To the design office,

We build spraying outfits for contractors who work terraced orchards and tea slopes. Our next customer's fields lie hours from mains power, so batteries are no use to him. We need a petrol-driven spraying drone with six rotors, about 60 a year.

It carries 40 L of spray. Some mixes weigh 1.25 kg/L, so count on 50 kg. With 14 L of petrol it should fly for 30 minutes loaded. Take-off mass must stay below 150 kg, where his permit ends. A full tank should be sprayed out within 5 minutes. It must hold its height over sloping crops by itself and keep to its lines within 10 cm.

Between fields it rides on his trailer, which is 2.45 m wide between the sides with 1.0 m of height under the cover. Propellers may be turned by hand, but nothing may be taken off. Our mixing trailer fills it through a 40 mm lance.

It lands fully loaded at up to 0.5 m/s, mostly on track or firm turf, sometimes on ground softened by rain. It lives with crop chemicals, petrol, dust and rain. An engine must come off at the field's edge with hand tools. Someone standing clear must be able to stop everything, even if the flight control or its radio has failed.

We can pay about 25,000 euro apiece, with tooling spread over the first two years. We understand that you have a general workshop for metal, plastics and composites, with welding, printing and electronics assembly, and the usual outside suppliers of castings, forgings, mouldings, extrusions, engines and finishes.

Please tell us early which of these points is hard to meet.

Regards,
Purchasing, spraying systems

---

## What 50 kg of spray asks of six rotors

I aim for 130 kg at take-off: 50 kg of spray, 10.4 kg of petrol and at most 69.6 kg dry. Hover then takes 1,275 N / 6 = 213 N a rotor.

A 710 mm propeller sweeps 0.396 m². In hover the air passes it at √(213 / (2 × 1.225 × 0.396)) = 14.8 m/s. That is 3.2 kW of ideal power, or about 4.5 kW at the shaft. Six rotors need 27 kW.

The other load cases are:
- **Full thrust:** 320 N on any arm.
- **Shelf:** (50 + 10.4) × 9.81 = 590 N.
- **Landing:** 130 kg at 0.5 m/s, or 16 J.
- **Sideways jolt:** I allow 3 g on a 5 kg power unit.

## Where the power is made, and how the arms stand

| Choice | Option | Result |
|---|---|---|
| Drive | One engine, generator, six motors | About 33 kW after losses; roughly 48 kg at 1 kg/kW plus motors |
| | **An engine on each arm** | 3.1 kg each with starter, 18 kg in all |
| Rotor plan | All at 780 mm | Nozzles span only 1.56 m |
| | All at 1,000 mm | Corner arms overhang 541 mm instead of 321 |
| | **Sides 1,000, corners 780** | Nozzles span 2.0 m; blade tips about 70 mm apart at the closest |
| Transport | Folding arms | Six hinges, with hoses and leads through them |
| | **Fixed arms** | 2.21 m wide with side propellers turned lengthwise; fits |
| Arm tube | Carbon | Saves about 1.6 kg, costs several times more |
| | **Aluminium 41.3 × 2.4** | 3.9 kg for six |
| Gear | Rigid skids giving 5 mm | 16 J / 5 mm = 3.2 kN on top of the weight |
| | **Hinged legs on struts** | Load limited on firm ground |

The price decides the arm tube: 1.6 kg in 130 isn't worth carbon.

## Keeping long arms stiff

A side arm held only at the hub overhangs 778 mm. Then 320 N × 778 mm = 249 N m, and with a section modulus of 2,690 mm³ that gives 92 MPa. This is close to the fatigue limit of 6061, and the tip would rise 13 mm. Two sloping braces and two level struts therefore meet a collar at 665 mm. The overhang falls to 315 mm and the stress to 37 MPa. Under the arm, the 7 mm hole for the antenna lead would raise it to nearly 100 MPa at the hole's edge, no better than the unbraced arm. The hole is therefore in the arm's side, where full thrust leaves 6 MPa of bending and 2 MPa of shear. Even four times their sum is only 32 MPa.

The corner arms need no braces. They pass through the top corners of a tube cage, 445 × 771 mm between centres, and its posts carry the shelf. At a corner, 320 × 321 mm gives 38 MPa. Harness, spray hose and fuel line all run inside the tube.

## Engine, propeller and throttle

Each engine is a bought 120 cc two-stroke twin with the propeller on its crankshaft. Hover needs 4,500 W / 586 rad/s = 7.7 N m at 5,600 rpm, against 10 N m rated. Full thrust takes 5.8 kW of ideal power; 11 N m at 6,800 rpm gives 7.8 kW, so the propeller must reach 74 % efficiency. That goes on the test stand. Neighbouring rotors turn opposite ways.

The 6002 crankshaft bearings carry the thrust. At 320 N axial load, (5.6 / 0.64)³ = 670 million turns, or 1,600 h at full speed from thrust alone. Piston loads shorten that by far, so the overhaul interval is to be set on the test stand.

Four rubber mounts, each rated at 200 N along and 120 N across, carry the 320 N. Across, each bears 147 / 4 = 37 N of the jolt and 11 N m / (4 × 0.071 m) = 39 N of the engine's torque. The throttle servo sits on the engine's side of them, so engine shake doesn't move the throttle. It gives 1 N m, 2 at peak, and sweeps 75° in 0.13 s.

## Landing without breaking the cage

Four legs swing out 30° against bought air-oil struts of 40 mm stroke. A strut's force rises from 610 to 1,640 N, but the leg's leverage grows too, so without friction each leg bears 355 to 385 N throughout. That is above the 319 N of standing.

The craft sinks 107 mm: 4 × 359 N × 0.1067 m = 153 J. Its weight uses 136 J of that, leaving 17 J for the 16 J of landing. Friction and oil damping add to this.

The skids must slide outward for the legs to fold, so they stand on polyethylene shoes. At a friction of 0.25 a leg starts to fold only at about 760 N. Above a friction of 143 / 284 = 0.5 the legs lock.

## Liquids, leads and stopping

The spray tank stands behind, with two fuel tanks and the battery in front. As the spray runs out, the centre of mass moves from about 24 mm behind centre to 52 mm ahead. Trimming that takes 80 × 9.81 × 0.052 / (4 × 0.675) = 15 N at each corner rotor.

A 10 L/min pump feeds six 1.7 L/min nozzles. Each fuel tank has its own pump, and either can feed all engines. Every arm carries a 9 mm harness, an 8 mm spray hose and a 5 mm fuel line. Hoses pass the hub in one length, so no joint lies inside it.

A 22 V, 30 Ah battery feeds starters, ignition and pumps: 17 A for half an hour uses 8.5 Ah. The stop relays rest closed, so a break in the stop circuit doesn't stop an engine in flight. A separate receiver with its own hand transmitter opens them.

Two satellite antennas stand above the blades, 1,376 mm apart. On the arms they would stand 105 mm inside the side rotors' discs, so beams hold them forward, about 50 mm clear. A radar under the shelf reads 0.2 to 10 m.

## Pieces for sixty craft

| Pieces | Material | Process and what it asks |
|---|---|---|
| Arms, struts, braces, upper cross tubes | 6061-T6 | Sawn, jig-drilled; straight stock tube |
| Posts, rails, lower cross tubes, skids | 7075-T6 | Sawn, posts' feet turned; 3 mm wall, as they bear landings |
| Hub plates, shelf | 6061-T6 | Laser; flat |
| Legs, cheeks | 7075-T6 | Laser; bearing holes reamed |
| Nodes, collars, clamps | 6061-T6 | Milled; inside corners rounded for the cutter |
| Lower corners | 7075-T6 | Milled; one block, turned over, serves both hands |
| Tube ends | 6061-T6 | Turned, tongue milled |
| Hangers, straps | 5052-H32 | Laser and bend; an alloy that bends cold |
| Cover, hub pan | ABS | Vacuum formed; 3° draft |
| Tanks | HDPE | Rotomoulded; both fuel tanks from one mould |
| Spray and fuel manifolds | PP; 6061-T6 | Milled, cross-drilled |
| Radio box | ASA | Printed; no tool |
| Shoes; leg bushes | HDPE; phosphor bronze | Turned |

At 60 a year, injection tools for the covers would weigh on every craft.

## Building it, and getting back in

The lower frame is bonded and pinned in a jig, then takes legs, pumps and tanks. The hub and arms are built apart and lowered onto the posts. Braces, hoses, power units and electronics follow; the battery slides in from the front. The arms' root clamps open from above with only the cover off. The hub pan comes off only with the tanks out, and the spray tank only after the fuel tanks, its manifold and the left braces.

## Against the brief

- **60 a year:** not shown. The processes need few tools, but the hours for five craft a month have to be worked out.
- **40 L, 50 kg, 14 L of petrol:** not shown for the spray: its tank holds about 40.4 L when brim-full, but 1 % off each dimension would cost 1.2 L, so it must grow. The 50 kg wait for the thrust test. The fuel tanks hold 15 L, leaving room to swell.
- **30 minutes:** to be tested. 10.4 kg / 13.5 kWh allows 770 g/kWh, and small two-strokes use 500 to 700.
- **Far from mains:** open. The battery lasts 30 / 8.5 = 3.5 half-hour flights, and no engine charges it. One needs a generator, unless the mixing trailer can charge it; the buyer has to be asked.
- **Below 150 kg:** met at 130 kg by estimate; to be weighed.
- **Tank out in 5 minutes:** to be tested. It takes 4 minutes at 10 L/min, but at full flow the pump may draw air over about the last 1.6 L.
- **Height over crops, lines within 10 cm:** to be tested; the position fix is good to about 1 cm, but the engines' thrust response must be measured.
- **Trailer:** met, 2.21 m wide and 907 mm high.
- **40 mm lance:** met, 45 mm neck.
- **Landing at 0.5 m/s:** to be tested on firm ground; without friction the sum leaves 1 J to spare. Missed on soft ground: if the shoes sink in, the legs lock and the frame takes the blow. Upright telescopic struts, whose feet rise without sliding, must replace the hinged legs; their stroke, strength against side loads and added mass have to be worked out.
- **Chemicals, petrol, dust, rain:** missed for petrol and dust, otherwise to be tested. The aluminium frame is anodised and the hub's electronics are sealed under the cover. Petrol attacks ABS, ASA and polycarbonate and swells silicone and EPDM, so covers, cases, engine mounts and box gasket need other materials. The carburettors still need air filters.
- **Engine off with hand tools:** to be tested. Four M5 screws, the fuel hose, two spark plug caps and four sealed plugs free it, and the servo comes along. Without the plugs, the leads of starter, choke, Hall sensor and servo would have to be cut.
- **Stop from a distance:** to be tested for range. Its circuit is meant to work even if the flight control, the radio or the radio's lead fails, but the relays aren't in the model yet. On a shared lead one break would silence both receivers, so the separate one has its own, for supply and stop signal, with its own plug on the power board and its own way into the radio box. A break in that lead doesn't show in flight, so the stop is tested before each flight. The rotors have no brake and run down by themselves.
- **25,000 euro:** not costed; parts, labour and tooling over 120 craft are to be added up. Stock aluminium tube, the shared fuel-tank mould, formed covers and the printed box serve it.

Three more weak spots remain. The engines have no head temperature sensors; each cylinder needs one. The antenna masts' first mode, estimated at 36 Hz, must stay between idle and the 93 Hz of hover, and is still to be measured. And a hard landing with a stone under mid-skid may bend the skid: 2 × 760 N × 845 mm / 4 = 321 N m gives 498 MPa, about the yield of 7075, so it needs a stronger tube.

The model that follows still has the hinged legs and none of the other changes named here. The missed points hold up its release.

design.py (build123d, millimetres) builds the pieces and their assembly, and ends with product, the parts list, where each made piece names the folder of its shop programs. Its other words: bodies: what moves as one, the first standing still; joins: how the copies of a body hold; joints: a tree, each at 0 in the pose drawn; stops: copies that meet at the end of a range; loops: pins that close a linkage; cables: drawn only; order: each copy with the way it comes from, and how far; show: about six seconds of the product at work; carries: the load of its use; yearly: how many are made in a year; spec: the ratings, loads, sizes and flows of such a product; drives: what moves each axis; tools: tool points with their payload; balances: it walks, flies, swims or balances. Part 1 of 4:

FILE: design.py
"""Gasoline spray hexacopter: 40 L of spray, 14 L of fuel, a two-stroke twin on each of six arms."""
from collections import defaultdict, namedtuple
from functools import cache
from math import acos, asin, atan2, cos, degrees, hypot, radians, sin, sqrt, tan

from build123d import *


# ---- stock
THIN, SHEET, PLATE, THICK, LEG_T, HEAVY = 1.52, 1.9, 3.04, 4.76, 9.53, 12.7
ARM_D, ARM_WALL = 41.275, 2.4
TUBE_D, TUBE_WALL = 20.637, 1.5
FRAME_WALL, NOZZLE_TUBE_WALL = 3, 3.3  # tubes that bear a landing; the tube that is tapped for a nozzle
ARM_BORE, ROOT_BORE = 41.45, 41.3  # rings slide over an arm of up to 41.4; clamp halves lie on it
SOCKET_D = 21  # leaves a bond line of 0.18 round a cage tube
LEAD_IN = 0.5
SLIT = 3.2
SMALL_R, LARGE_R = 3.3, 8.2  # inside corners of milled pieces
PIN_D = 4
CLEAR = {2: 2.4, 3: 3.4, 4: 4.5, 5: 5.5, 6: 6.6}
PITCH = {2: 0.4, 3: 0.5, 4: 0.7, 5: 0.8, 6: 1, 8: 1.25, 10: 1.5, 12: 1.75}
CORE = {2: 1.6, 3: 2.5, 4: 3.3, 5: 4.2, 6: 5, 8: 6.8, 10: 8.5, 12: 10.2}

# ---- layout. On an arm, u runs outward, v across and w up from its axis
ARM_Z, FRAME_Z = 615, 284
SIDE_R, CORNER_R = 1000, 780
ARMS = [(angle, CORNER_R if angle % 180 else SIDE_R) for angle in range(0, 360, 60)]
NODE_R, COLLAR_R, MAST_CLAMP_R, BOX_CLAMP_R = 445, 665, 750, 286
CAGE_X, CAGE_Y = NODE_R * cos(radians(60)), NODE_R * sin(radians(60))
CORNERS = [(1, 1), (-1, 1), (-1, -1), (1, -1)]

ROOT_R = 95
ROOT_CLAMP_R = (109, 213)
ROOT_W, ROOT_H, ROOT_T, ROOT_GAP, ROOT_BOLT = 68, 27, 18, 0.5, 27.5
BOTTOM_Z, TOP_Z = ARM_Z - ROOT_H - PLATE, ARM_Z + ROOT_H
DECK_Z = TOP_Z + PLATE
HUB_A, NOSE_R, NOSE_CUT = 247, 437, 12  # half across the flats; arcs that cut off the front and rear points
PLATE_A, DECK_A, DECK_CORNER = 234, 240, 5
SEAL_W, SEAL_H, SEAL_DROP, SEAL_TAIL, SEAL_TAIL_T = 5.8, 10, 4, 5, 3  # the cover squeezes it by a quarter
PAN_Z, STEP_Z, SEAM_Z, EAVE_Z, ROOF_Z = 518, 564, 638, 730, 764
ROOF_A, STEP_IN, COVER_WALL, PAN_WALL, SHELL_R = 205, 4, 2.6, 2.6, 6
DRAFT = 3  # the covers' upright walls lean in
NOTCH_W, SEAM_GAP = 46, 1.2
PILLAR_D, PILLAR_THREAD = 9.525, 12
PILLAR_ANGLES = (30, 150, 210, 330)
COVER_PILLAR_R, PAN_PILLAR_R = 185, 170
COVER_PILLAR_L, PAN_PILLAR_L = ROOF_Z - COVER_WALL - DECK_Z, BOTTOM_Z - PAN_Z - PAN_WALL
SPACER_L = 18
BOARD_D, BOARD_T, BOARD_POST_R, BOARD_POST_ANGLE = 212, 1.6, 98, 14
BOARD_Z = DECK_Z + SPACER_L
ARM_PLUG_R, ARM_PLUG_V, HARNESS_R, HARNESS_BEND = 84, -17, 140, 28
PLUGS = {"battery": (0, -84), "spray pump": (0, -62), "left fuel": (-71, -41), "right fuel": (71, -41), "radar": (-71, 41), "flow meter": (40, 18), "autopilot": (0, 84), "radio box": (71, 41), "stop": (45, -41)}
RISER, RISER_D = (0, -194), 44  # where the leads rise from the pump bay; the battery's plug passes it
RISERS = {  # each lead's diameter, and its place in the riser
    "battery": (10, 0, 10), "spray pump": (6, -12, 2), "radar": (4, 12, 2), "flow meter": (3, 0, -3),
    "left pump": (4, -11, -9), "right pump": (4, 11, -9), "left sender": (3, -4, -14), "right sender": (3, 4, -14),
}
SPRAY_BUNDLE, FUEL_BUNDLE, BUNDLE_HOLE, CENTRE_HOLE = (-24, -116), (20, -135), 34, 76  # where the hoses pass the pan and the bottom plate
BOX_LEAD, BOX_LEAD_Y, BOX_LEAD_Z = (121, 70), 50, 608
STOP_LEAD, STOP_ENTRY = (121, -70), (16, 0)  # the stop receiver's own lead keeps to the arm's other side; its holes in the top plate and the box lid
COAX = (62, 24)
AUTOPILOT_Y, RTK_R, RTK_ANGLE = 160, 140, 150
PLUG_HOLE, HOSE_HOLE, COAX_HOLE = 20, 12, 7  # a lead is drawn through with its plug on, and a split grommet follows

# ---- plumbing. Every joint lies in the open: those for spray in the pump bay, those for petrol under the shelf
BAY_WINDOW = (-64, 64), (-172, -125)  # passes hoses and leads, and drains and airs the bay
SPRAY_MANIFOLD, SPRAY_MANIFOLD_SIZE, SPRAY_GALLERY_Z, SPRAY_GALLERY_L = (-11.5, -111), (106, 22, 42), 24, 98
SPRAY_PORT_X, SPRAY_PORT_PITCH, SPRAY_MANIFOLD_BOLT = -46, 15, 30
FUEL_MANIFOLD, FUEL_MANIFOLD_SIZE, FUEL_GALLERY_Y, FUEL_PORT_PITCH = (0, -196), (100, 28, 16), 1, 12
FUEL_MANIFOLD_BOLT = (36, -8)
SEALS = {"Fuel barb washer": (5, 9, 1), "Feed barb washer": (8, 12, 1), "Spray barb washer": (8, 12, 1), "Elbow washer": (12, 18, 1.5), "Meter washer": (16, 22, 1.5),
         "Fuel boss washer": (14, 20, 1.5), "Spray boss washer": (20, 28, 1.5)}
SQUEEZED = 0.8  # of a sealing washer's thickness
ELBOW_OUT, ELBOW_L = 13, 32
FUEL_BOSS, SPRAY_BOSS, BOSS_H, BOSS_THREAD_L = (14, 20, 34), (20, 28, 42), 5, 10  # thread, hole in the tank, flange
COCK_BARB, STRAINER_BARB = (30, 7), (42, 9)  # reach, and height over the shoulder
BOWL_D, BOWL_L, BOWL_WALL, BOWL_FLOOR, MESH_D, MESH_BORE = 28, 58, 2, 5, 16, 13  # the spray strainer hangs behind the radar
SUCTION_X, SUCTION_BEND_Y = -48, -90

# ---- cage and braces
RING_D = 50
EAR_REACH, EAR_L, EAR_T, EAR_EDGE = 50, 20, 12, 9  # a tube end's bolt lies EAR_REACH from the post
EAR_U, EAR_V = -EAR_REACH * cos(radians(60)), EAR_REACH * sin(radians(60))
NODE_OUT, NODE_IN, NODE_CLAMP_T, NODE_W, NODE_DROP, NODE_FLOOR = 14, -85, 12, 27, 64, -27
NODE_SOCKET, NODE_PIN_W = 32, -46
NODE_SEAT = 25  # the lug is milled flat down to here, so that the clamp screw's head bears square
LUG_W, LUG_TOP, LUG_BOLT = 20, 35, 28  # the lugs beside a slit on top of a ring
COLLAR_L, COLLAR_LUG_T, COLLAR_SHOULDER, COLLAR_TIP, COLLAR_FLAT, COLLAR_EYE = 40, 24, -64, -82, 4, -63
BRACE_U, BRACE_W, BRACE_RISE = -4, -40, 6
SLEEVE_D, NECK_D, TONGUE_T, TONGUE_TIP, SHOULDER, SLEEVE_FLOOR, SLEEVE_L, SLEEVE_PIN = 25.4, 18, 8, 7.5, 15, 20, 24, 14
BRACE_TIP, BRACE_SEAT, BRACE_BORE = 11, 10, 11
BLOCK_X, BLOCK_OUT, BLOCK_IN, BLOCK_T, BLOCK_BOSS_W, BLOCK_BOSS_L = 45, 27, 14, 25, 28, 44
BLOCK_FLOOR, RAIL_PIN = 19, 33
POST_SEAT, POST_PRESS, POST_PIN_D, POST_PIN_L, POST_PIN_Z, POST_PIN_END = 20.5, 0.06, 5, 32, 8, 16  # a post's foot is turned, pressed in and pinned: it bears metal on metal
CHEEK_BOLTS = (-28, 34)
DOWEL_D, DOWEL_L, DOWEL_COLLAR = 11, 5, 13.5  # the cheeks' spacers are hollow dowels, and carry the landing moment into the block
BRACE_TOP = Vector(COLLAR_R + BRACE_U, COLLAR_LUG_T / 2, ARM_Z + BRACE_W)
BRACE_FOOT = Vector(CAGE_X + CHEEK_BOLTS[1], CAGE_Y - BLOCK_IN, FRAME_Z + BRACE_RISE)
BRACE_SPAN = (BRACE_FOOT - BRACE_TOP).length
BRACE_SKEW = degrees(asin((BRACE_FOOT.Y - BRACE_TOP.Y) / BRACE_SPAN))
STRUT_OUTER = Vector(COLLAR_R - EAR_L / 2, EAR_V, ARM_Z)
STRUT_INNER = Vector(CAGE_X + EAR_REACH * cos(radians(60)), CAGE_Y - EAR_REACH * sin(radians(60)), ARM_Z)
POST_L = ARM_Z - NODE_DROP + NODE_SOCKET - FRAME_Z + BLOCK_T / 2

# ---- landing gear; x outward and z up from a leg's pivot
PIVOT_D, EYE_D, GEAR_STACK = 8, 6, 20
OUTRIGGER, CHEEK_HEEL, CHEEK_R, CHEEK_TIP_R = 92.5, -40, 13, 7.5
CHEEK_WINDOWS = ((50, 10), (66, 11), (79.5, 7))
LEG_W, LEG_BOSS_R, LEG_LUG_R, BUSH_D, BUSH_L = 16, 11, 7, 11, 10.2
KNEE, LEG_EYE, TIE_EYE, LEG_WINDOW, FOOT = (131, -197), (141, -191), (155, -216), (154, -238), (143, -263)
LEG_SHIN = ((123, -198), (130, -215), (131, -240), (125, -257), (160, -271), (168, -248), (161, -230), (147, -208), (138, -193))
FOOT_D, FOOT_T, FOOT_BOLT_R, FOOT_BOLT_ANGLES = 38.1, 10, 15, (30, 150, 270)
SHOE_D = 42  # the inner collars stand proud and are slippery, so that the skids slide outward and work the struts
LEG_Y = CAGE_Y + BLOCK_OUT + GEAR_STACK / 2
SKID_L, TIP_LAP, TIP_WALL, TIP_STRAIGHT, TIP_R, TIP_ANGLE = 1050, 40, 2.2, 46, 76, 25
GEAR_SWING = 30
STRUT_BORE, GAS_D, GAS_L = 12.5, 11, 31  # the sealed piston's bore, and the gas that is left under it at full stroke
STRUT_L = hypot(LEG_EYE[0] - OUTRIGGER, LEG_EYE[1])
STROKE = STRUT_L - sqrt(OUTRIGGER**2 + hypot(*LEG_EYE) ** 2 - 2 * OUTRIGGER * hypot(*LEG_EYE) * cos(atan2(-LEG_EYE[1], LEG_EYE[0]) - radians(GEAR_SWING)))

# ---- tanks and what stands on the shelf
SHELF_Z = FRAME_Z + TUBE_D / 2
FLOOR_Z = SHELF_Z + THICK
SHELF_X, SHELF_Y, SHELF_NOTCH_W, SHELF_NOTCH = 240, 394, 84, 6
TANK_X, TANK_H, TANK_WALL, TANK_EDGE, TANK_CORNER, FUEL_CORNER = 211, 206, 4, 10, 14, 45
SPRAY_L, SPRAY_Y = 484, 145  # 40 L; it is drained and rinsed in place, and comes out to the left only after the fuel tanks, the manifold and the left braces
FUEL_W, FUEL_L, FUEL_Y = 145, 290, -245  # 7.5 L each: 7 L of petrol and room for it to swell
FUEL_X = TANK_X - FUEL_W / 2
FOOTPAD_D, FOOTPAD_H, FOOTPAD_SLOPE, FOOTPAD_R, SPRAY_PAD, FUEL_PAD = 64, 5, 60, 6, 170, 95  # hollow pads that locate the tanks in the shelf and are their sumps
FOOTPAD_PLAY, FOOTPAD_SLOT = 0.2, 6  # one pad sits in a round hole, the others in slots that take up the shrinkage
RIB_X, RIB_W, RIB_L, RIB_DEPTH = 70, 32, 420, 5  # stiffen the spray tank's floor and roof
FILLER_X, FILLER_Y, FILLER_R, FILLER_TOP, FILLER_CHIN, FILLER_HOLE = -292, 78, 50, 260, 166, 50
FUEL_HOLE, FUEL_FILLER, FUEL_SENDER = 32, (-34, -90), (44, 30)  # both lie beside the arm, with open sky above them
STRAP_W, STRAP_R, STRAP_YS = 25, 3, (-290, -163, -40, 310)
STRAP_X, STRAP_PAD_T, STRAP_GAP = TANK_X + 1, 3, 2  # a foam pad takes up the tanks' tolerance
BATTERY_W, BATTERY_L, BATTERY_H, BATTERY_Y, BATTERY_BOLT = 128, 82, 204, -349, 57
RADAR_W, RADAR_H, RADAR_Y, RADAR_BOLT, RADAR_LUG = 81, 67, -330, 46, 4
SPRAY_PUMP, SPRAY_PUMP_BOLT, SPRAY_RISER, PUMP_INLET = (-22, -251), 30, (38, -251), (52, 24)  # the flow meter swings clear of motor and tank as it is screwed in
FUEL_PUMP_X, FUEL_PUMP_Y, FUEL_PUMP_SIZE, FUEL_PUMP_BOLT, FUEL_PUMP_BARB = 93, -255, (30, 48, 20), (9, -17), (36, 8)
RADAR_LEAD = (45, -276)
BOX_W, BOX_L, BOX_H, BOX_WALL, BOX_R, BOX_COLUMN = 72, 160, 128, 2.5, 7, 6.5
BOX_BAND, BOX_SEAM, BOX_RIB_X, GASKET_T, GASKET_W, BOX_DRAIN = 20, 0.6, (-20, 0, 20), 1.5, 5, 3
STOP_HOLE, STOP_DROP = 16, 70

# ---- masts. On the arm itself they would stand 105 inside the side rotors' discs, so beams hold them ahead of it, 50 clear of the blades
ARM_CLAMP_D, ARM_CLAMP_T, PAD_W, PAD_DROP, PAD_BOLT = 52, 22, 44, 31, 15
MAST_OFFSET, MAST_BEAM_W = (-62, -285), 22  # the mast's first mode lies near 36 Hz, between idle and hover
MAST_D, MAST_WALL, MAST_SOCKET, MAST_L = 9.525, 2, 9.7, 231
MAST_FOOT_D, MAST_FOOT_H, MAST_FOOT_LAP, MAST_STUD, MAST_STUD_L = 15.875, 51, 25, 10, 20
MAST_HEAD_D, MAST_HEAD_H, MAST_NECK_D, MAST_NECK_H, MAST_HEAD_LAP = 33, 30, 19, 16, 14
COAX_EXIT = 722
JACK_THREAD, JACK_HEX_H, SMA_D, SMA_PITCH, SMA_L = 8, 2, 6.35, 0.706, 7  # SMA, 1/4-36 UNS

# ---- arm tip
CLAMP_U, CLAMP_T, CLAMP_D = 52, 12, 58
ARM_TIP = CLAMP_U + CLAMP_T / 2
MOUNT_V, MOUNT_D, MOUNT_H, MOUNT_STUD_L, SEAT_W, SEAT_T = 48, 15, 20, 30, 39, 14
CLAMP_BOLT, CLAMP_JAW, CLAMP_JAW_DROP = 32, 39, 14
HANGER_W, HANGER_LUG, HANGER_BOLT, HANGER_BOLT_W, HANGER_FLOOR = 26, -38, 6.5, -32, -81
HANGER_R = 7.2
TRAY_V, POD_BOX_H, POD_BOLT_V = 30, 30, 22
IGNITION_U, ARM_BOX_U, HARNESS_U = 23, -21, -25
HARNESS_W, HARNESS_V, HARNESS_PLUG_TOP, POD_SOCKET_D, POD_SOCKET_L = -55, 47, -30, 16, 8  # the harness plugs in beside the tray, where a hand reaches it
LEAD_PLUG_L = 14
LEAD_PLUGS = {  # the engine's leads: box, u, side, height from the tray, diameters of socket and plug
    "Starter lead plug": ("Arm controller", ARM_BOX_U - 5, -1, -15, 10, 14),
    "Choke plug": ("Arm controller", ARM_BOX_U + 9.5, -1, -15, 5, 8),
    "Servo plug": ("Arm controller", ARM_BOX_U + 9.5, 1, -6, 5, 8),
    "Hall plug": ("Ignition", IGNITION_U - 10, -1, -15, 5, 8),
}
HARNESS_LANE, SPRAY_LANE, FUEL_LANE = (-10, 0), (0, 12.5), (-9, -9.5)  # v and w inside the arm's outer part
END_PLUG_L, END_PLUG_RIM = 12, 1.5
CLAMP_WINDOWS, CLAMP_WINDOW_D = ((15, 28), (27, 26)), 4
DROP_SOCKET_H, DROP_STUB, DROP_STUB_L, DROP_FLOOR, DROP_BORE = 18, 16, 14, 3, 10.5
NOZZLE_THREAD, NOZZLE_THREAD_L, FINE_PITCH, HOSE_D = 16, 16, 1.5, 8
UPPER_DROP_L, LOWER_DROP_L, DROP_GAP = 80, 58, 2
DROP_CLAMP_D, DROP_CLAMP_L, DROP_CLAMP_BORE, DROP_JAW, DROP_JAW_W, DROP_BOLT, DROP_BOLT_PITCH = 26, 24, 20.8, 23, 16, 18.5, 14

# ---- engine
BASE_W = SEAT_W + MOUNT_H
BASE_T, CASE_W, CASE_TOP, NOSE_TOP = 5, 68, 142, 182
CYLINDERS = ((1, 112), (-1, 89))  # side of the arm, height
BORE, THROW, ROD_L, ROD_T, CRANK_D = 47, 17.5, 56, 8, 15
BEARING_W = (65, 127, 170)  # ball bearings 6002
EXHAUST_U, EXHAUST_V, MUFFLER_BOLT, MUFFLER_SEAT = 39, 72, 19, 10
CARB_W, THROTTLE_U, CARB_MOUTH, FUEL_NIPPLE, FUEL_BARB_D = 100, 80, 106, (72, -25, 86), 3.4
STARTER_U, STARTER_D = -61, 34
PROP_W, PROP_HUB_D, PROP_HUB_H, PROP_R, PROP_BOLT_R, PILOT_D = 212, 58, 27, 355, 14.5, 10
PROP_POSE = (25, 150, 35, 155, 20, 160)
SPINNER_D, SPINNER_H, SPINNER_WAIST, SPINNER_TIP_R = 50, 39, (17.5, 18), 1.5
SPINNER_POCKET_D, SPINNER_POCKET_H, SPINNER_EYE_D, SPINNER_EYE_H = 39, 6.5, 7, 28
SPINNER_LOCK_H, SPINNER_LOCK_L, STUD_D = 11, 16, 8  # two set screws lock the spinner on its stud
SERVO_V, SERVO_CASE_V, SERVO_BOLTS = 32, 22, (5, 24)  # standard 40 x 20 servo, holes 48 x 10
HORN_R, HORN_W, HORN_T, LINK_W, LINK_T, THROTTLE_SWING = 14, 77.5, 3, 7, 3, 37.5

X, Y, Z = Vector(1, 0, 0), Vector(0, 1, 0), Vector(0, 0, 1)
CUT = Mode.SUBTRACT


# ================================================================ features
Bore = namedtuple("Bore", "at along d depth tap tap_depth ream countersink pitch", defaults=(0, 0, 0, 0, 0))


def polar(r, angle, *z):
    return (r * cos(radians(angle)), r * sin(radians(angle)), *z)


def at(origin, z=Z, x=None):
    return Plane(origin, x_dir=x, z_dir=z).location


def boss(a, b, d, mode=Mode.ADD, end_d=None):
    """A round from a to b; with end_d, a cone."""
    axis, on_end = Vector(b) - Vector(a), (Align.CENTER, Align.CENTER, Align.MIN)
    with Locations(at(a, axis)):
        if end_d is None:
            Cylinder(d / 2, axis.length, align=on_end, mode=mode)
        else:
            Cone(d / 2, end_d / 2, axis.length, align=on_end, mode=mode)


def stack(*steps, centre=(0, 0), mode=Mode.ADD):
    """Upright rounds, each (z0, z1, d) or (z0, z1, d0, d1)."""
    for z0, z1, d, *end in steps:
        boss((*centre, z0), (*centre, z1), d, mode, *end)


def pad(xs, ys, zs, r=0, mode=Mode.ADD):
    """A block between two x, two y and two z, with its upright edges rounded."""
    with BuildSketch(Plane.XY.offset(zs[0]), mode=Mode.PRIVATE) as plan:
        patch(xs, ys, r)
    extrude(Plane.XY.offset(zs[0]) * plan.sketch_local, amount=zs[1] - zs[0], dir=Z, mode=mode)


def patch(xs, ys, r=0, mode=Mode.ADD):
    with Locations((sum(xs) / 2, sum(ys) / 2)):
        size = abs(xs[1] - xs[0]), abs(ys[1] - ys[0])
        RectangleRounded(*size, r, mode=mode) if r else Rectangle(*size, mode=mode)


def discs(d, *centres, mode=Mode.ADD):
    with Locations(*centres):
        Circle(d / 2, mode=mode)


def outline(*points, mode=Mode.ADD):
    area = sum(a[0] * b[1] - a[1] * b[0] for a, b in zip(points, points[1:] + points[:1]))
    Polygon(*(points if area > 0 else points[::-1]), align=None, mode=mode)


def both(size):
    return (-size, size)


def corners(sketch, inside):
    """The inside or the outside corners of a sketch."""
    face, found = sketch.faces()[0], []
    for vertex in sketch.vertices():
        here = Vector(vertex)
        a, b = [e % end * (1 - 2 * end) for e in face.edges() for end in (0, 1) if (e @ end - here).length < 1e-4]
        if (a + b).length > 0.1 and face.is_inside(here + (a + b).normalized() * 0.1) != inside:
            found.append(vertex)
    return found


def raise_from(sketch, z0, z1, mode=Mode.ADD):
    extrude(Plane.XY.offset(z0) * sketch, amount=z1 - z0, dir=Z, mode=mode)


def spin(points):
    """Revolves a half section (r, z) about Z."""
    with BuildSketch(Plane.XZ, mode=Mode.PRIVATE) as half:
        outline(*points)
    revolve(Plane.XZ * half.sketch_local, Axis.Z)


def tapped(where, along, size, thread):
    """A blind thread, drilled three pitches deeper."""
    return Bore(where, along, CORE[size], round(thread + 3 * PITCH[size], 1), size, thread)


def tapped_through(where, along, size, depth):
    return Bore(where, along, CORE[size], round(depth + 4 * PITCH[size], 1), size, round(depth + 2.2 * PITCH[size], 1))


def drill(holes):
    """Cuts each hole with its drill's point; a thread is drawn at its major diameter."""
    for hole in holes:
        r, point = (hole.ream or hole.d) / 2, hole.d / 2 / tan(radians(59))
        wall = [(hole.tap / 2, -0.01), (hole.tap / 2, hole.tap_depth), (r, hole.tap_depth)] if hole.tap else [(r, -0.01)]
        if hole.countersink:
            wall = [(hole.countersink / 2, -0.01), (r, hole.countersink / 2 - r)]
        half = Face(Wire.make_polygon([(x, 0, z) for x, z in ((0, -0.01), *wall, (r, hole.depth), (0, hole.depth + point))]))
        add(at(hole.at, hole.along) * Solid.revolve(half, 360, Axis.Z), mode=CUT)


def seat(d, z0, z1):
    """A through bore with a lead-in at each end."""
    stack((z0, z1, d), (z0, z0 + LEAD_IN, d + 2 * LEAD_IN, d), (z1 - LEAD_IN, z1, d, d + 2 * LEAD_IN), mode=CUT)


def flat_piece(sketch, thickness, holes=()):
    with BuildPart() as piece:
        extrude(sketch, amount=thickness, dir=Z)
        drill(holes)
    return piece.part


def turned_piece(section, holes=()):
    with BuildPart() as piece:
        spin(section)
        drill(holes)
    return piece.part


def tube_piece(length, holes=(), wall=TUBE_WALL, d=TUBE_D):
    with BuildPart() as tube:
        with BuildSketch():
            Circle(d / 2)
            Circle(d / 2 - wall, mode=CUT)
        extrude(amount=length)
        drill(holes)
    return tube.part


def sleeve_section(d, bore, length, edge=0.3):
    """Half section of a plain sleeve with its edges broken."""
    r, b = d / 2, bore / 2
    return [(b + edge, 0), (r - edge, 0), (r, edge), (r, length - edge), (r - edge, length), (b + edge, length), (b, length - edge), (b, edge)]


def squeezed(seal):
    return SQUEEZED * SEALS[seal][2]


def wall_hole(z, angle, d, tube=TUBE_D, through=False):
    """A hole in a tube along Z, in the wall that faces angle."""
    return Bore(polar(tube / 2, angle, z), polar(-1, angle, 0), d, tube + 1 if through else tube / 4)


# ================================================================ hub
@cache
def hub_outline(apothem, corner):
    """A hexagon with a flat to each arm, its front and rear points cut off by arcs."""
    with BuildSketch() as plan:
        RegularPolygon(apothem, 6, major_radius=False, rotation=30)
        for side in (1, -1):
            discs(2 * (NOSE_R + apothem - HUB_A), (0, side * (NOSE_R - HUB_A + NOSE_CUT)), mode=Mode.INTERSECT)
        fillet(plan.vertices(), corner)
    return plan.sketch


def on_arms(u, v=0):
    return [polar(hypot(u, v), angle + degrees(atan2(v, u))) for angle, _ in ARMS]


COAX_RISERS = [COAX, (-COAX[0], -COAX[1])]
ROOT_BOLTS = [p for r in ROOT_CLAMP_R for v in both(ROOT_BOLT) for p in on_arms(r, v)]
BOARD_POSTS = [polar(BOARD_POST_R, angle + BOARD_POST_ANGLE) for angle, _ in ARMS]
COVER_PILLARS = [polar(COVER_PILLAR_R, angle) for angle in PILLAR_ANGLES]
PAN_PILLARS = [polar(PAN_PILLAR_R, angle) for angle in PILLAR_ANGLES]


def centre_plate_plan(rim, holes):
    with BuildSketch() as plan:
        add(rim)
        discs(CLEAR[5], *ROOT_BOLTS, mode=CUT)
        discs(RISER_D, RISER, mode=CUT)
        for d, places in holes:
            discs(d, *places, mode=CUT)
    return plan.sketch


def top_plate_plan():
    holes = [(CLEAR[4], COVER_PILLARS + BOARD_POSTS), (CLEAR[5], on_arms(ROOT_CLAMP_R[0])), (PLUG_HOLE, on_arms(HARNESS_R) + [BOX_LEAD, STOP_LEAD]), (COAX_HOLE, COAX_RISERS)]
    return centre_plate_plan(hub_outline(DECK_A, DECK_CORNER), holes)


def bottom_plate_plan():
    return centre_plate_plan(hub_outline(PLATE_A, 15), [(CLEAR[4], PAN_PILLARS), (CENTRE_HOLE, [(0, 0)]), (56, on_arms(sum(ROOT_CLAMP_R) / 2))])


def make_top_plate():
    return flat_piece(top_plate_plan(), PLATE)


def make_bottom_plate():
    return flat_piece(bottom_plate_plan(), PLATE)


# Pieces that sit on an arm are built with X across it, Y up and Z outward along it.
UPPER_ROOT_CLAMP_HOLES = [Bore((x, ROOT_H, 0), -Y, CLEAR[5], ROOT_H + 1) for x in both(ROOT_BOLT)] + [tapped_through((0, ROOT_H, 0), -Y, 5, ROOT_H - ROOT_BORE / 2)]
LOWER_ROOT_CLAMP_HOLES = [tapped_through((x, ROOT_H, 0), -Y, 5, ROOT_H - ROOT_GAP) for x in both(ROOT_BOLT)]


def root_clamp_plan():
    with BuildSketch() as plan:
        patch(both(ROOT_W / 2), (ROOT_GAP, ROOT_H), 2)
        Circle(ROOT_BORE / 2, mode=CUT)
    return plan.sketch


def root_clamp(holes):
    with BuildPart() as half:
        raise_from(root_clamp_plan(), *both(ROOT_T / 2))
        drill(holes)
    return half.part


def make_upper_root_clamp():
    return root_clamp(UPPER_ROOT_CLAMP_HOLES)


def make_lower_root_clamp():
    return root_clamp(LOWER_ROOT_CLAMP_HOLES)


def shell_body(rows, inset):
    """A solid lofted through the hub's outline; rows are (apothem, z) from the open rim to the closed face."""
    up = 1 if rows[-1][1] > rows[0][1] else -1
    points = [Vector(*row) for row in rows] + [Vector(0, rows[-1][1])]
    normals = [Z.cross(b - a).normalized() * up for a, b in zip(points, points[1:])]
    moved = [points[0] + X * (inset / normals[0].X)]
    moved += [p + (m + n) * (inset / (1 + m.dot(n))) for p, m, n in zip(points[1:], normals, normals[1:])]
    with BuildPart() as body:
        loft([Plane.XY.offset(p.Y) * hub_outline(p.X, 2 * SHELL_R - inset) for p in moved], ruled=True)
        for p, m, n in zip(moved[1:], normals, normals[1:]):
            bulges = m.cross(n).Z * up > 0
            fillet(body.edges().filter_by(lambda e: abs(e.center().Z - p.Y) < 1e-3 and e.bounding_box().size.Z < 1e-3), SHELL_R + (-inset if bulges else inset))
    return body.part


def leaning(z):
    return HUB_A - abs(z - SEAM_Z) * tan(radians(DRAFT))


COVER_ROWS = [(HUB_A, SEAM_Z + SEAM_GAP), (leaning(EAVE_Z), EAVE_Z), (ROOF_A, ROOF_Z)]
PAN_ROWS = [(HUB_A, SEAM_Z), (leaning(STEP_Z), STEP_Z), (leaning(STEP_Z) - STEP_IN, STEP_Z - 2 * STEP_IN), (leaning(PAN_Z) - STEP_IN, PAN_Z)]
COVER_HOLES = [Bore((*p, ROOF_Z), -Z, CLEAR[4], 5) for p in COVER_PILLARS]
PAN_HOLES = [Bore((*p, PAN_Z), Z, CLEAR[4], 5) for p in PAN_PILLARS] + [Bore((HUB_A, y, BOX_LEAD_Z), -X, PLUG_HOLE, 8) for y in both(BOX_LEAD_Y)]
PAN_HOLES += [Bore((*p, PAN_Z), Z, d, 5) for p, d in ((RISER, RISER_D), (SPRAY_BUNDLE, BUNDLE_HOLE), (FUEL_BUNDLE, BUNDLE_HOLE))]


def make_top_cover():
    with BuildPart() as cover:
        add(shell_body(COVER_ROWS, 0))
        add(shell_body(COVER_ROWS, COVER_WALL), mode=CUT)
        drill(COVER_HOLES)
    return cover.part


def make_hub_pan():
    with BuildPart() as pan:
        add(shell_body(PAN_ROWS, 0))
        add(shell_body(PAN_ROWS, PAN_WALL), mode=CUT)
        with Locations((0, 0, ARM_Z + NOTCH_W / 2)), PolarLocations(HUB_A, len(ARMS)):
            Box(30, NOTCH_W, 2 * NOTCH_W, mode=CUT)
        drill(PAN_HOLES)
    return pan.part


def pillar_section(length):
    r = PILLAR_D / 2
    return [(0, 0), (r - LEAD_IN, 0), (r, LEAD_IN), (r, length - LEAD_IN), (r - LEAD_IN, length), (0, length)]


def pillar_holes(length):
    return [tapped((0, 0, 0), Z, 4, PILLAR_THREAD), tapped((0, 0, length), -Z, 4, PILLAR_THREAD)]


def make_cover_pillar():
    return turned_piece(pillar_section(COVER_PILLAR_L), pillar_holes(COVER_PILLAR_L))


def make_pan_pillar():
    return turned_piece(pillar_section(PAN_PILLAR_L), pillar_holes(PAN_PILLAR_L))


SPACER_SECTION = sleeve_section(PILLAR_D, CLEAR[4], SPACER_L)


BOARD_PILLAR_SECTION = sleeve_section(PILLAR_D, 4, SPACER_L)  # tapped M4 right through


def make_board_pillar():
    return turned_piece(BOARD_PILLAR_SECTION)


def make_spacer():
    return turned_piece(SPACER_SECTION)


def row(first, pitch):
    return [first + k * pitch for k in range(len(ARMS))]


ARM_ANGLES = [angle for angle, _ in ARMS]
# The spray manifold stands on the shelf: one gallery from its end, and six ports in its top.
SPRAY_INLET = Bore((SPRAY_MANIFOLD_SIZE[0] / 2, 0, SPRAY_GALLERY_Z), -X, CORE[12], SPRAY_GALLERY_L, 12, 15)
SPRAY_PORTS = [Bore((x, 0, SPRAY_MANIFOLD_SIZE[2]), -Z, CORE[8], SPRAY_MANIFOLD_SIZE[2] - SPRAY_GALLERY_Z - 1, 8, 14) for x in row(SPRAY_PORT_X, SPRAY_PORT_PITCH)]
SPRAY_MANIFOLD_HOLES = [*SPRAY_PORTS, SPRAY_INLET] + [tapped((x, 0, 0), Z, 4, 12.5) for x in both(SPRAY_MANIFOLD_BOLT)]
# The fuel manifold hangs under the shelf: a pump feeds each end, and six ports face rearward.
FUEL_GALLERY_Z, FUEL_PORT_L = FUEL_MANIFOLD_SIZE[2] / 2, FUEL_MANIFOLD_SIZE[1] / 2 - FUEL_GALLERY_Y
FUEL_INLETS = [Bore((side * FUEL_MANIFOLD_SIZE[0] / 2, FUEL_GALLERY_Y, FUEL_GALLERY_Z), X * -side, CORE[8], FUEL_MANIFOLD_SIZE[0] / 2 + 1, 8, 12) for side in (1, -1)]
FUEL_PORTS = [Bore((x, FUEL_MANIFOLD_SIZE[1] / 2, FUEL_GALLERY_Z), -Y, CORE[5], FUEL_PORT_L, 5, 8.4) for x in row(-2.5 * FUEL_PORT_PITCH, FUEL_PORT_PITCH)]
FUEL_MANIFOLD_HOLES = FUEL_PORTS + FUEL_INLETS + [Bore((x, FUEL_MANIFOLD_BOLT[1], 0), Z, CLEAR[4], FUEL_MANIFOLD_SIZE[2] + 1) for x in both(FUEL_MANIFOLD_BOLT[0])]


def manifold_plan(size):
    with BuildSketch() as plan:
        RectangleRounded(*size[:2], 1.5)
    return plan.sketch


def make_spray_manifold():
    return flat_piece(manifold_plan(SPRAY_MANIFOLD_SIZE), SPRAY_MANIFOLD_SIZE[2], SPRAY_MANIFOLD_HOLES)


def make_fuel_manifold():
    return flat_piece(manifold_plan(FUEL_MANIFOLD_SIZE), FUEL_MANIFOLD_SIZE[2], FUEL_MANIFOLD_HOLES)


def make_power_board():
    with BuildPart() as board:
        with BuildSketch():
            Circle(BOARD_D / 2)
            discs(4.3, *BOARD_POSTS, mode=CUT)
            discs(4.5, *[p for v in both(3.6) for p in on_arms(ARM_PLUG_R, v)], mode=CUT)  # pins of the XT60
            for lead, d, pitch, back in (("battery", 3.8, 10.9, 4.7), ("spray pump", 1.8, 5, 0)):  # pins of the XT90 and XT30
                discs(d, *[(PLUGS[lead][0] + x, PLUGS[lead][1] + back) for x in both(pitch / 2)], mode=CUT)
        extrude(amount=BOARD_T)
    return board.part


# ================================================================ arms and cage
def arm_length(reach):
    return reach + ARM_TIP - ROOT_R


def arm_holes(reach):
    """Holes for the locating screws, the harness and the spray hose"""
    holes = [(ROOT_CLAMP_R[0], 90, CLEAR[5]), (HARNESS_R, 90, PLUG_HOLE), (reach + HARNESS_U, 0, PLUG_HOLE), (reach, 270, PLUG_HOLE)]
    holes += [(reach + u, 180, CLEAR[4]) for u in both(CLAMP_U)]
    if reach == SIDE_R:
        holes += [(COLLAR_R + COLLAR_L / 4, 180, CLEAR[4]), (COAX_EXIT, 0, COAX_HOLE), (MAST_CLAMP_R, 0, CLEAR[4])]
    return [wall_hole(r - ROOT_R, angle, d, ARM_D) for r, angle, d in holes]


def make_side_arm():
    return tube_piece(arm_length(SIDE_R), arm_holes(SIDE_R), ARM_WALL, ARM_D)


def make_corner_arm():
    return tube_piece(arm_length(CORNER_R), arm_holes(CORNER_R), ARM_WALL, ARM_D)


def ring_plan(keel_w, keel_drop, ears=False, lugs=False):
    """A ring round an arm with a keel below; ears for tube ends at its sides, or lugs for a slit on top."""
    with BuildSketch() as plan:
        Circle(RING_D / 2)
        patch(both(keel_w / 2), (keel_drop, 0))
        if ears:
            patch(both(EAR_V + EAR_EDGE), (-TONGUE_T / 2 - EAR_T, -TONGUE_T / 2))
        if lugs:
            patch(both(LUG_W / 2), (0, LUG_TOP))
        fillet(corners(plan, True), LARGE_R)
    return plan.sketch


def slit_screw(z, half_width, y, size):
    """Clearance through the near lug and a thread in the far one."""
    return [Bore((half_width, y, z), -X, CLEAR[size], half_width - SLIT / 2 + 0.5), tapped_through((-SLIT / 2, y, z), -X, size, half_width - SLIT / 2)]


def ear_holes(z):
    return [tapped_through((x, -TONGUE_T / 2, z), -Y, 6, EAR_T) for x in both(EAR_V)]


NODE_EARS = (EAR_U - EAR_L / 2, EAR_U + EAR_L / 2)
NODE_GAP = (NODE_IN + NODE_CLAMP_T, NODE_EARS[0])
NODE_HOLES = [Bore((0, -NODE_DROP, 0), Y, SOCKET_D, NODE_SOCKET, countersink=SOCKET_D + 1), Bore((NODE_W / 2, NODE_PIN_W, 0), -X, PIN_D, NODE_W + 1)]
NODE_HOLES += ear_holes(EAR_U) + slit_screw(NODE_IN + NODE_CLAMP_T / 2, LUG_W / 2, LUG_BOLT + 1, 4)


def make_corner_node():
    with BuildPart() as node:
        raise_from(ring_plan(NODE_W, -NODE_DROP, lugs=True), NODE_IN, NODE_EARS[0])
        raise_from(ring_plan(NODE_W, -NODE_DROP, ears=True), *NODE_EARS)
        raise_from(ring_plan(NODE_W, -NODE_DROP), NODE_EARS[1], NODE_OUT)
        pad(both(RING_D), (NODE_FLOOR, LUG_TOP), NODE_GAP, mode=CUT)
        pad((LUG_W / 2, RING_D), (NODE_SEAT, LUG_TOP), (NODE_IN, NODE_GAP[0]), mode=CUT)
        seat(ARM_BORE, NODE_IN, NODE_OUT)
        pad(both(SLIT / 2), (0, LUG_TOP + 1), (NODE_IN, NODE_IN + NODE_CLAMP_T + 1), mode=CUT)
        drill(NODE_HOLES)
    return node.part


COLLAR_HOLES = ear_holes(-EAR_L / 2) + [
    tapped_through((COLLAR_LUG_T / 2, BRACE_W, BRACE_U), -X, 6, COLLAR_LUG_T),
    Bore((COLLAR_LUG_T / 2, COLLAR_EYE, 0), -X, 5, COLLAR_LUG_T + 1),
    tapped_through((-RING_D / 2, 0, COLLAR_L / 4), X, 4, (RING_D - ARM_BORE) / 2),
]


def collar_point_plan():
    """What is cut off the lug to point it, seen along X: (z, y)."""
    with BuildSketch() as waste:
        for side in (1, -1):
            outline((side * COLLAR_L / 2, COLLAR_SHOULDER), (side * COLLAR_L / 2, COLLAR_TIP), (side * COLLAR_FLAT / 2, COLLAR_TIP))
    return waste.sketch


def make_brace_collar():
    with BuildPart() as collar:
        raise_from(ring_plan(COLLAR_LUG_T, COLLAR_TIP, ears=True), -COLLAR_L / 2, EAR_L - COLLAR_L / 2)
        raise_from(ring_plan(COLLAR_LUG_T, COLLAR_TIP), EAR_L - COLLAR_L / 2, COLLAR_L / 2)
        extrude(Plane.ZY * collar_point_plan(), amount=COLLAR_LUG_T, both=True, mode=CUT)
        seat(ARM_BORE, *both(COLLAR_L / 2))
        drill(COLLAR_HOLES)
    return collar.part


def socket_section(start):
    """A sleeve that takes a cage tube, from the given points on."""
    r, b, mouth = SLEEVE_D / 2, SOCKET_D / 2, SLEEVE_FLOOR + SLEEVE_L
    return [*start, (r, mouth - LEAD_IN), (r - LEAD_IN, mouth), (b + LEAD_IN, mouth), (b, mouth - LEAD_IN), (b, SLEEVE_FLOOR), (0, SLEEVE_FLOOR)]


TUBE_END_SECTION = socket_section([(0, -TONGUE_TIP), (NECK_D / 2 - 1, -TONGUE_TIP), (NECK_D / 2, 1 - TONGUE_TIP), (NECK_D / 2, SHOULDER), (SLEEVE_D / 2 - 1, SHOULDER), (SLEEVE_D / 2, SHOULDER + 1)])
BRACE_END_SECTION = socket_section([(0, -BRACE_TIP), (SLEEVE_D / 2 - 2, -BRACE_TIP), (SLEEVE_D / 2, 2 - BRACE_TIP)])
SLEEVE_PIN_HOLE = wall_hole(SLEEVE_FLOOR + SLEEVE_PIN, 0, PIN_D, SLEEVE_D, True)
TUBE_END_HOLES = [Bore((0, TONGUE_T / 2, 0), -Y, CLEAR[6], TONGUE_T + 1), SLEEVE_PIN_HOLE]
BRACE_NORMAL = Vector(0, *polar(1, BRACE_SKEW))  # from the slanted face toward the screw's head


def make_tube_end():
    with BuildPart() as end:
        spin(TUBE_END_SECTION)
        for side in (1, -1):
            pad(both(NECK_D), (side * TONGUE_T / 2, side * NECK_D), (-TONGUE_TIP, SHOULDER), mode=CUT)
        drill(TUBE_END_HOLES)
    return end.part


def make_brace_end():
    with BuildPart() as end:
        spin(BRACE_END_SECTION)
        split(bisect_by=Plane((0, 0, 0), z_dir=BRACE_NORMAL))
        boss(-BRACE_NORMAL, BRACE_NORMAL * 2 * BRACE_SEAT, CLEAR[6], CUT)
        boss(BRACE_NORMAL * BRACE_SEAT, BRACE_NORMAL * 4 * BRACE_SEAT, BRACE_BORE, CUT)
        drill([SLEEVE_PIN_HOLE])
    return end.part


def pinned(span):
    """Length, holes and wall of a tube between two ends whose bolts lie span apart."""
    length = span - 2 * SLEEVE_FLOOR
    return length, [wall_hole(z, 0, PIN_D, through=True) for z in (SLEEVE_PIN, length - SLEEVE_PIN)], TUBE_WALL


def post(hand):
    return POST_L, [wall_hole(BLOCK_T / 2 + POST_PIN_Z, 90, POST_PIN_D, through=True), wall_hole(POST_L - NODE_SOCKET + NODE_DROP + NODE_PIN_W, -30 * hand, PIN_D, through=True)], FRAME_WALL


LOWER_CROSS_L, RAIL_L = 2 * (CAGE_X - BLOCK_FLOOR), 2 * (CAGE_Y - BLOCK_FLOOR)
TUBES = {
    "Upper cross tube": pinned(2 * (CAGE_X - EAR_REACH)),
    "Strut": pinned((STRUT_OUTER - STRUT_INNER).length),
    "Brace": pinned(BRACE_SPAN),
    "Right hand post": post(1),
    "Left hand post": post(-1),
    "Lower cross tube": (LOWER_CROSS_L, [wall_hole(LOWER_CROSS_L / 2 + x, 0, CLEAR[6]) for x in both(CAGE_X + CHEEK_BOLTS[0])], FRAME_WALL),
    "Rail": (RAIL_L, [wall_hole(RAIL_L / 2 + y, 0, d, through=True) for d, ys in ((PIN_D, both(CAGE_Y - RAIL_PIN)), (CLEAR[5], STRAP_YS)) for y in ys], FRAME_WALL),
    "Skid": (SKID_L, [], FRAME_WALL),
    "Upper drop tube": (UPPER_DROP_L, [], TUBE_WALL),
    "Lower drop tube": (LOWER_DROP_L, [Bore((0, 0, 0), Z, NOZZLE_THREAD - FINE_PITCH, NOZZLE_THREAD_L + 7, NOZZLE_THREAD, NOZZLE_THREAD_L + 3, pitch=FINE_PITCH)], NOZZLE_TUBE_WALL),
}


def make_upper_cross_tube():
    return tube_piece(*TUBES["Upper cross tube"])


def make_strut():
    return tube_piece(*TUBES["Strut"])


def make_brace():
    return tube_piece(*TUBES["Brace"])


POST_FOOT_R = (POST_SEAT + POST_PRESS) / 2
POST_FOOT = [(POST_FOOT_R - LEAD_IN, 0), (POST_FOOT_R, 2 * LEAD_IN), (POST_FOOT_R, BLOCK_T + 1), (TUBE_D / 2, BLOCK_T + 1)]


def post_piece(length, holes, wall):
    bore = TUBE_D / 2 - wall
    return turned_piece([(bore, 0), *POST_FOOT, (TUBE_D / 2, length), (bore, length)], holes)


def make_right_hand_post():
    return post_piece(*TUBES["Right hand post"])


def make_left_hand_post():
    return post_piece(*TUBES["Left hand post"])


def make_lower_cross_tube():
    return tube_piece(*TUBES["Lower cross tube"])


def make_rail():
    return tube_piece(*TUBES["Rail"])


def lower_corner_plan():
    with BuildSketch() as plan:
        patch(both(BLOCK_X), (-BLOCK_IN, BLOCK_OUT))
        patch(both(BLOCK_BOSS_W / 2), (-BLOCK_BOSS_L, 0))
        fillet(corners(plan, True), SMALL_R)
        fillet(corners(plan, False), 2)
    return plan.sketch


# The inner cheek screw's tip locks the cross tube.
LOWER_CORNER_HOLES = [
    Bore((-BLOCK_X, 0, 0), X, SOCKET_D, BLOCK_X - BLOCK_FLOOR, countersink=SOCKET_D + 1),
    Bore((0, -BLOCK_BOSS_L, 0), Y, SOCKET_D, BLOCK_BOSS_L - BLOCK_FLOOR, countersink=SOCKET_D + 1),
    Bore((0, -RAIL_PIN, BLOCK_T / 2), -Z, PIN_D, BLOCK_T + 1),
    *[Bore((0, BLOCK_OUT, z), -Y, POST_PIN_D, BLOCK_OUT + POST_PIN_END + 0.5) for z in both(POST_PIN_Z)],
    *[tapped_through((x, BLOCK_OUT, 0), -Y, 6, BLOCK_OUT - SOCKET_D / 2 + 1) for x in (0, CHEEK_BOLTS[0])],
    tapped((CHEEK_BOLTS[1], BLOCK_OUT, 0), -Y, 6, 21.5),
    *[Bore((x, BLOCK_OUT, 0), -Y, DOWEL_D - 0.2, DOWEL_L + 1, ream=DOWEL_D + 0.02) for x in CHEEK_BOLTS],
    *[tapped((CHEEK_BOLTS[1], -BLOCK_IN, z), Y, 6, 12) for z in both(BRACE_RISE)],  # brace and post pin take the upper holes; turned over, the block serves the other hand
]


def make_lower_corner():
    with BuildPart() as block:
        raise_from(lower_corner_plan(), *both(BLOCK_T / 2))
        seat(POST_SEAT, *both(BLOCK_T / 2))
        drill(LOWER_CORNER_HOLES)
    return block.part


# ================================================================ landing gear
CHEEK_HOLES = [Bore((x, 0, THICK), -Z, d - 0.2, THICK + 2, ream=d + 0.02) for x, d in ((0, PIVOT_D), (OUTRIGGER, EYE_D), *((x, DOWEL_D) for x in CHEEK_BOLTS))]
DOWEL_R, DOWEL_TOP, DOWEL_EDGE = DOWEL_D / 2 - 0.015, GEAR_STACK - 0.5, 0.3  # from the block's face outward
CHEEK_SPACER_SECTION = [(CLEAR[6] / 2, -DOWEL_L), (DOWEL_R - DOWEL_EDGE, -DOWEL_L), (DOWEL_R, DOWEL_EDGE - DOWEL_L), (DOWEL_R, THICK), (DOWEL_COLLAR / 2, THICK), (DOWEL_COLLAR / 2, GEAR_STACK - THICK),
                        (DOWEL_R, GEAR_STACK - THICK), (DOWEL_R, DOWEL_TOP - DOWEL_EDGE), (DOWEL_R - DOWEL_EDGE, DOWEL_TOP), (CLEAR[6] / 2, DOWEL_TOP)]
BUSH_SECTION = sleeve_section(BUSH_D + 0.06, PIVOT_D + 0.1, BUSH_L)  # its bore closes by 0.04 as it is pressed in
FOOT_BOLTS, SHOE_BOLTS = [[polar(FOOT_BOLT_R, angle + turn) for angle in FOOT_BOLT_ANGLES] for turn in (0, 60)]
LEG_HOLES = [Bore((*p, LEG_T), -Z, round(d - 0.2, 1), LEG_T + 3, ream=d) for p, d in (((0, 0), BUSH_D), (LEG_EYE, EYE_D + 0.02))]
LEG_HOLES += [Bore((*p, LEG_T), -Z, d, LEG_T + 1) for p, d in ((TIE_EYE, 8), (LEG_WINDOW, 5))]
LEG_HOLES += [tapped_through((FOOT[0] + x, FOOT[1] + y, LEG_T), -Z, 3, LEG_T) for x, y in FOOT_BOLTS + SHOE_BOLTS]
SKID_COLLAR_SECTION = sleeve_section(FOOT_D, SOCKET_D, FOOT_T, LEAD_IN)
SKID_SHOE_SECTION = sleeve_section(SHOE_D, SOCKET_D, FOOT_T, LEAD_IN)
SKID_COLLAR_HOLES, SKID_SHOE_HOLES = [[Bore((*p, FOOT_T), -Z, CLEAR[3], FOOT_T + 1) for p in bolts] for bolts in (FOOT_BOLTS, SHOE_BOLTS)]


def cheek_plan():
    with BuildSketch() as plan:
        waist = CHEEK_WINDOWS[0][0]
        outline((CHEEK_HEEL, -BLOCK_T / 2), (waist, -CHEEK_R), (OUTRIGGER, -CHEEK_TIP_R), (OUTRIGGER, CHEEK_TIP_R), (waist, CHEEK_R), (CHEEK_HEEL, BLOCK_T / 2))
        fillet(plan.vertices().group_by(Axis.X)[0], 4)
        discs(2 * CHEEK_TIP_R, (OUTRIGGER, 0))
        for x, d in CHEEK_WINDOWS:
            discs(d, (x, 0), mode=CUT)
    return plan.sketch


def make_cheek():
    return flat_piece(cheek_plan(), THICK, CHEEK_HOLES)


def leg_plan():
    with BuildSketch() as plan:
        SlotCenterPoint((KNEE[0] / 2, KNEE[1] / 2), KNEE, LEG_W)
        outline(*LEG_SHIN)
        Circle(LEG_BOSS_R)
        discs(2 * LEG_LUG_R, LEG_EYE, TIE_EYE)
        discs(FOOT_D, FOOT)
        discs(SOCKET_D, FOOT, mode=CUT)
    return plan.sketch


def make_leg():
    return flat_piece(leg_plan(), LEG_T, LEG_HOLES)


def make_cheek_spacer():
    return turned_piece(CHEEK_SPACER_SECTION)


def make_leg_bush():
    return turned_piece(BUSH_SECTION)


def make_skid_collar():
    return turned_piece(SKID_COLLAR_SECTION, SKID_COLLAR_HOLES)


def make_skid_shoe():
    return turned_piece(SKID_SHOE_SECTION, SKID_SHOE_HOLES)


def make_skid():
    return tube_piece(*TUBES["Skid"])


TIP_BEND_END = Vector(TIP_R * (1 - cos(radians(TIP_ANGLE))), 0, TIP_STRAIGHT + TIP_R * sin(radians(TIP_ANGLE)))
TIP_WAY = Vector(sin(radians(TIP_ANGLE)), 0, cos(radians(TIP_ANGLE)))


def make_skid_tip():
    with BuildPart() as tip:
        with BuildLine() as path:
            Line((0, 0, 0), Z * TIP_STRAIGHT)
            TangentArc(Z * TIP_STRAIGHT, TIP_BEND_END, tangent=Z)
            Line(TIP_BEND_END, TIP_BEND_END + TIP_WAY * TIP_STRAIGHT)
        with BuildSketch():
            Circle(SLEEVE_D / 2)
            Circle(SLEEVE_D / 2 - TIP_WALL, mode=CUT)
        sweep(path=path.line)
    return tip.part


# ================================================================ shelf, tanks and radio box
SPRAY_PADS, FUEL_PADS = both(SPRAY_PAD), (0, *both(FUEL_PAD))  # the first is the outlet's sump
TANK_SEATS = [(0, SPRAY_Y + SPRAY_PADS[0])] + [(x, FUEL_Y) for x in both(FUEL_X)]
TANK_SLOTS = [(0, SPRAY_Y + SPRAY_PADS[1])] + [(x, FUEL_Y + y) for x in both(FUEL_X) for y in FUEL_PADS[1:]]
BATTERY_BOLTS = [(x, BATTERY_Y) for x in both(BATTERY_BOLT)]
SPRAY_PUMP_BOLTS = [(SPRAY_PUMP[0] + x, SPRAY_PUMP[1] + y) for x in both(SPRAY_PUMP_BOLT) for y in both(SPRAY_PUMP_BOLT)]

FUEL_PUMP_HOLES = [(side * FUEL_PUMP_BOLT[0], side * FUEL_PUMP_BOLT[1]) for side in (1, -1)]
FUEL_PUMP_BOLTS = [(pump + x, FUEL_PUMP_Y + y) for pump in both(FUEL_PUMP_X) for x, y in FUEL_PUMP_HOLES]
SPRAY_MANIFOLD_BOLTS = [(SPRAY_MANIFOLD[0] + x, SPRAY_MANIFOLD[1]) for x in both(SPRAY_MANIFOLD_BOLT)]
FUEL_MANIFOLD_BOLTS = [(FUEL_MANIFOLD[0] + x, FUEL_MANIFOLD[1] + FUEL_MANIFOLD_BOLT[1]) for x in both(FUEL_MANIFOLD_BOLT[0])]
RADAR_BOLTS = [(x, RADAR_Y + 20) for x in both(RADAR_BOLT)] + [(x, RADAR_Y - 32) for x in both(RADAR_BOLT)]
SHELF_HOLES = [tapped_through((*p, THICK), -Z, 4, THICK) for p in RADAR_BOLTS + FUEL_PUMP_BOLTS + FUEL_MANIFOLD_BOLTS]


def shelf_plan():
    with BuildSketch() as plan:
        patch(both(SHELF_X), both(SHELF_Y))
        for sx, sy in CORNERS:  # room for the lower corners
            patch((sx * (CAGE_X - BLOCK_X - 2), sx * SHELF_X), (sy * (CAGE_Y - BLOCK_IN - 2), sy * SHELF_Y), mode=CUT)
            patch((sx * (CAGE_X - BLOCK_BOSS_W / 2 - 4), sx * SHELF_X), (sy * (CAGE_Y - BLOCK_BOSS_L - 2), sy * SHELF_Y), mode=CUT)
        patch(both(SHELF_NOTCH_W / 2), (-SHELF_Y, SHELF_NOTCH - SHELF_Y), mode=CUT)  # a finger hold under the battery
        fillet(plan.vertices(), 2.5)
        patch(*BAY_WINDOW, 5, CUT)
        discs(FOOTPAD_D + FOOTPAD_PLAY, *TANK_SEATS, mode=CUT)
        with Locations(*TANK_SLOTS):
            SlotCenterToCenter(FOOTPAD_SLOT, FOOTPAD_D + FOOTPAD_PLAY, rotation=90, mode=CUT)
        with Locations((0, SPRAY_Y)), GridLocations(230, 120, 2, 4):
            RectangleRounded(120, 64, 20, mode=CUT)
        discs(CLEAR[5], *BATTERY_BOLTS, *[(x, y) for x in both(CAGE_X) for y in STRAP_YS], mode=CUT)
        discs(CLEAR[4], *SPRAY_PUMP_BOLTS, *SPRAY_MANIFOLD_BOLTS, mode=CUT)
        discs(PLUG_HOLE, RADAR_LEAD, mode=CUT)
    return plan.sketch


def make_shelf():
    return flat_piece(shelf_plan(), THICK, SHELF_HOLES)


def bent_strip(points, inner_r, thickness, width, holes=()):
    """A strip whose mid line runs through points (x, z), bent at each of them."""
    with BuildPart() as strip:
        with BuildSketch(Plane.XZ):
            with BuildLine():
                FilletPolyline(*points, radius=inner_r + thickness / 2)
            trace(line_width=thickness)
        extrude(amount=width / 2, both=True)
        drill(holes)
    return strip.part


STRAP_HALF = [(SHELF_X - 3, SHEET / 2), (STRAP_X + SHEET / 2, SHEET / 2), (STRAP_X + SHEET / 2, TANK_H + STRAP_GAP + SHEET / 2)]
STRAP_LINE = [(-x, z) for x, z in STRAP_HALF] + STRAP_HALF[::-1]
STRAP_HOLES = [Bore((x, 0, 0), Z, CLEAR[5], SHEET + 1) for x in both(CAGE_X)]


def make_tank_strap():
    return bent_strip(STRAP_LINE, STRAP_R, SHEET, STRAP_W, STRAP_HOLES)


def tank_body(width, length, outer_corner, pads, inset):
    """A rounded box on its pads; with inset, the room inside it."""
    with BuildPart() as body:
        with BuildSketch(Plane.XY.offset(inset)) as plan:
            Rectangle(width - 2 * inset, length - 2 * inset)
            inner, outer = plan.vertices().group_by(Axis.X)
            fillet(outer, outer_corner - inset)
            fillet(plan.vertices().group_by(Axis.X)[0], TANK_CORNER - inset)
        extrude(amount=TANK_H - 2 * inset)
        fillet(body.edges().filter_by(Plane.XY), TANK_EDGE - inset)
        for y in pads:
            d = FOOTPAD_D - 2 * inset * tan(radians(FOOTPAD_SLOPE / 2))
            stack((inset, inset - FOOTPAD_H, d, d - 2 * FOOTPAD_H / tan(radians(FOOTPAD_SLOPE))), centre=(0, y))
        fillet(body.edges().group_by(Axis.Z)[0], FOOTPAD_R - inset)
    return body.part


def spray_tank_body(inset):
    with BuildPart() as lobe:  # carries the filler, clear of the hub
        with BuildSketch(Plane.XY.offset(2 * TANK_EDGE)):
            with Locations((FILLER_X / 2, FILLER_Y)):
                SlotCenterToCenter(-FILLER_X, 2 * (FILLER_R - inset))
        extrude(amount=FILLER_TOP - 2 * TANK_EDGE - inset)
        for x, z, down in ((FILLER_X + FILLER_R + 2, FILLER_TOP, -1), (FILLER_X - FILLER_R + 6, FILLER_CHIN, 1)):
            normal = Vector(down, 0, down).normalized()
            split(bisect_by=Plane(Vector(x, 0, z) + normal * inset, z_dir=normal))
        pad((60 - TANK_X, 100), both(SPRAY_L), both(2 * FILLER_TOP), mode=CUT)
        fillet([e for e in lobe.edges() if e.center().X < 50 - TANK_X and e.bounding_box().size.X + e.bounding_box().size.Y > 0.1], TANK_EDGE - 2 - inset)
    with BuildPart() as body:
        add(tank_body(2 * TANK_X, SPRAY_L, TANK_CORNER, SPRAY_PADS, inset))
        add(lobe.part)
        fillet(body.edges(Select.NEW), TANK_WALL + inset)
        spread = 2 * inset * tan(radians(15))
        for z, inward in ((inset, 1), (TANK_H - inset, -1)):
            for x in both(RIB_X):
                with BuildSketch(Plane((x, 0, z), z_dir=Z * inward, x_dir=Y)):
                    SlotOverall(RIB_L + spread, RIB_W + spread)
                extrude(amount=RIB_DEPTH, taper=60, mode=CUT)
    return body.part


def fuel_tank_body(inset):
    return tank_body(FUEL_W, FUEL_L, FUEL_CORNER, FUEL_PADS, inset)
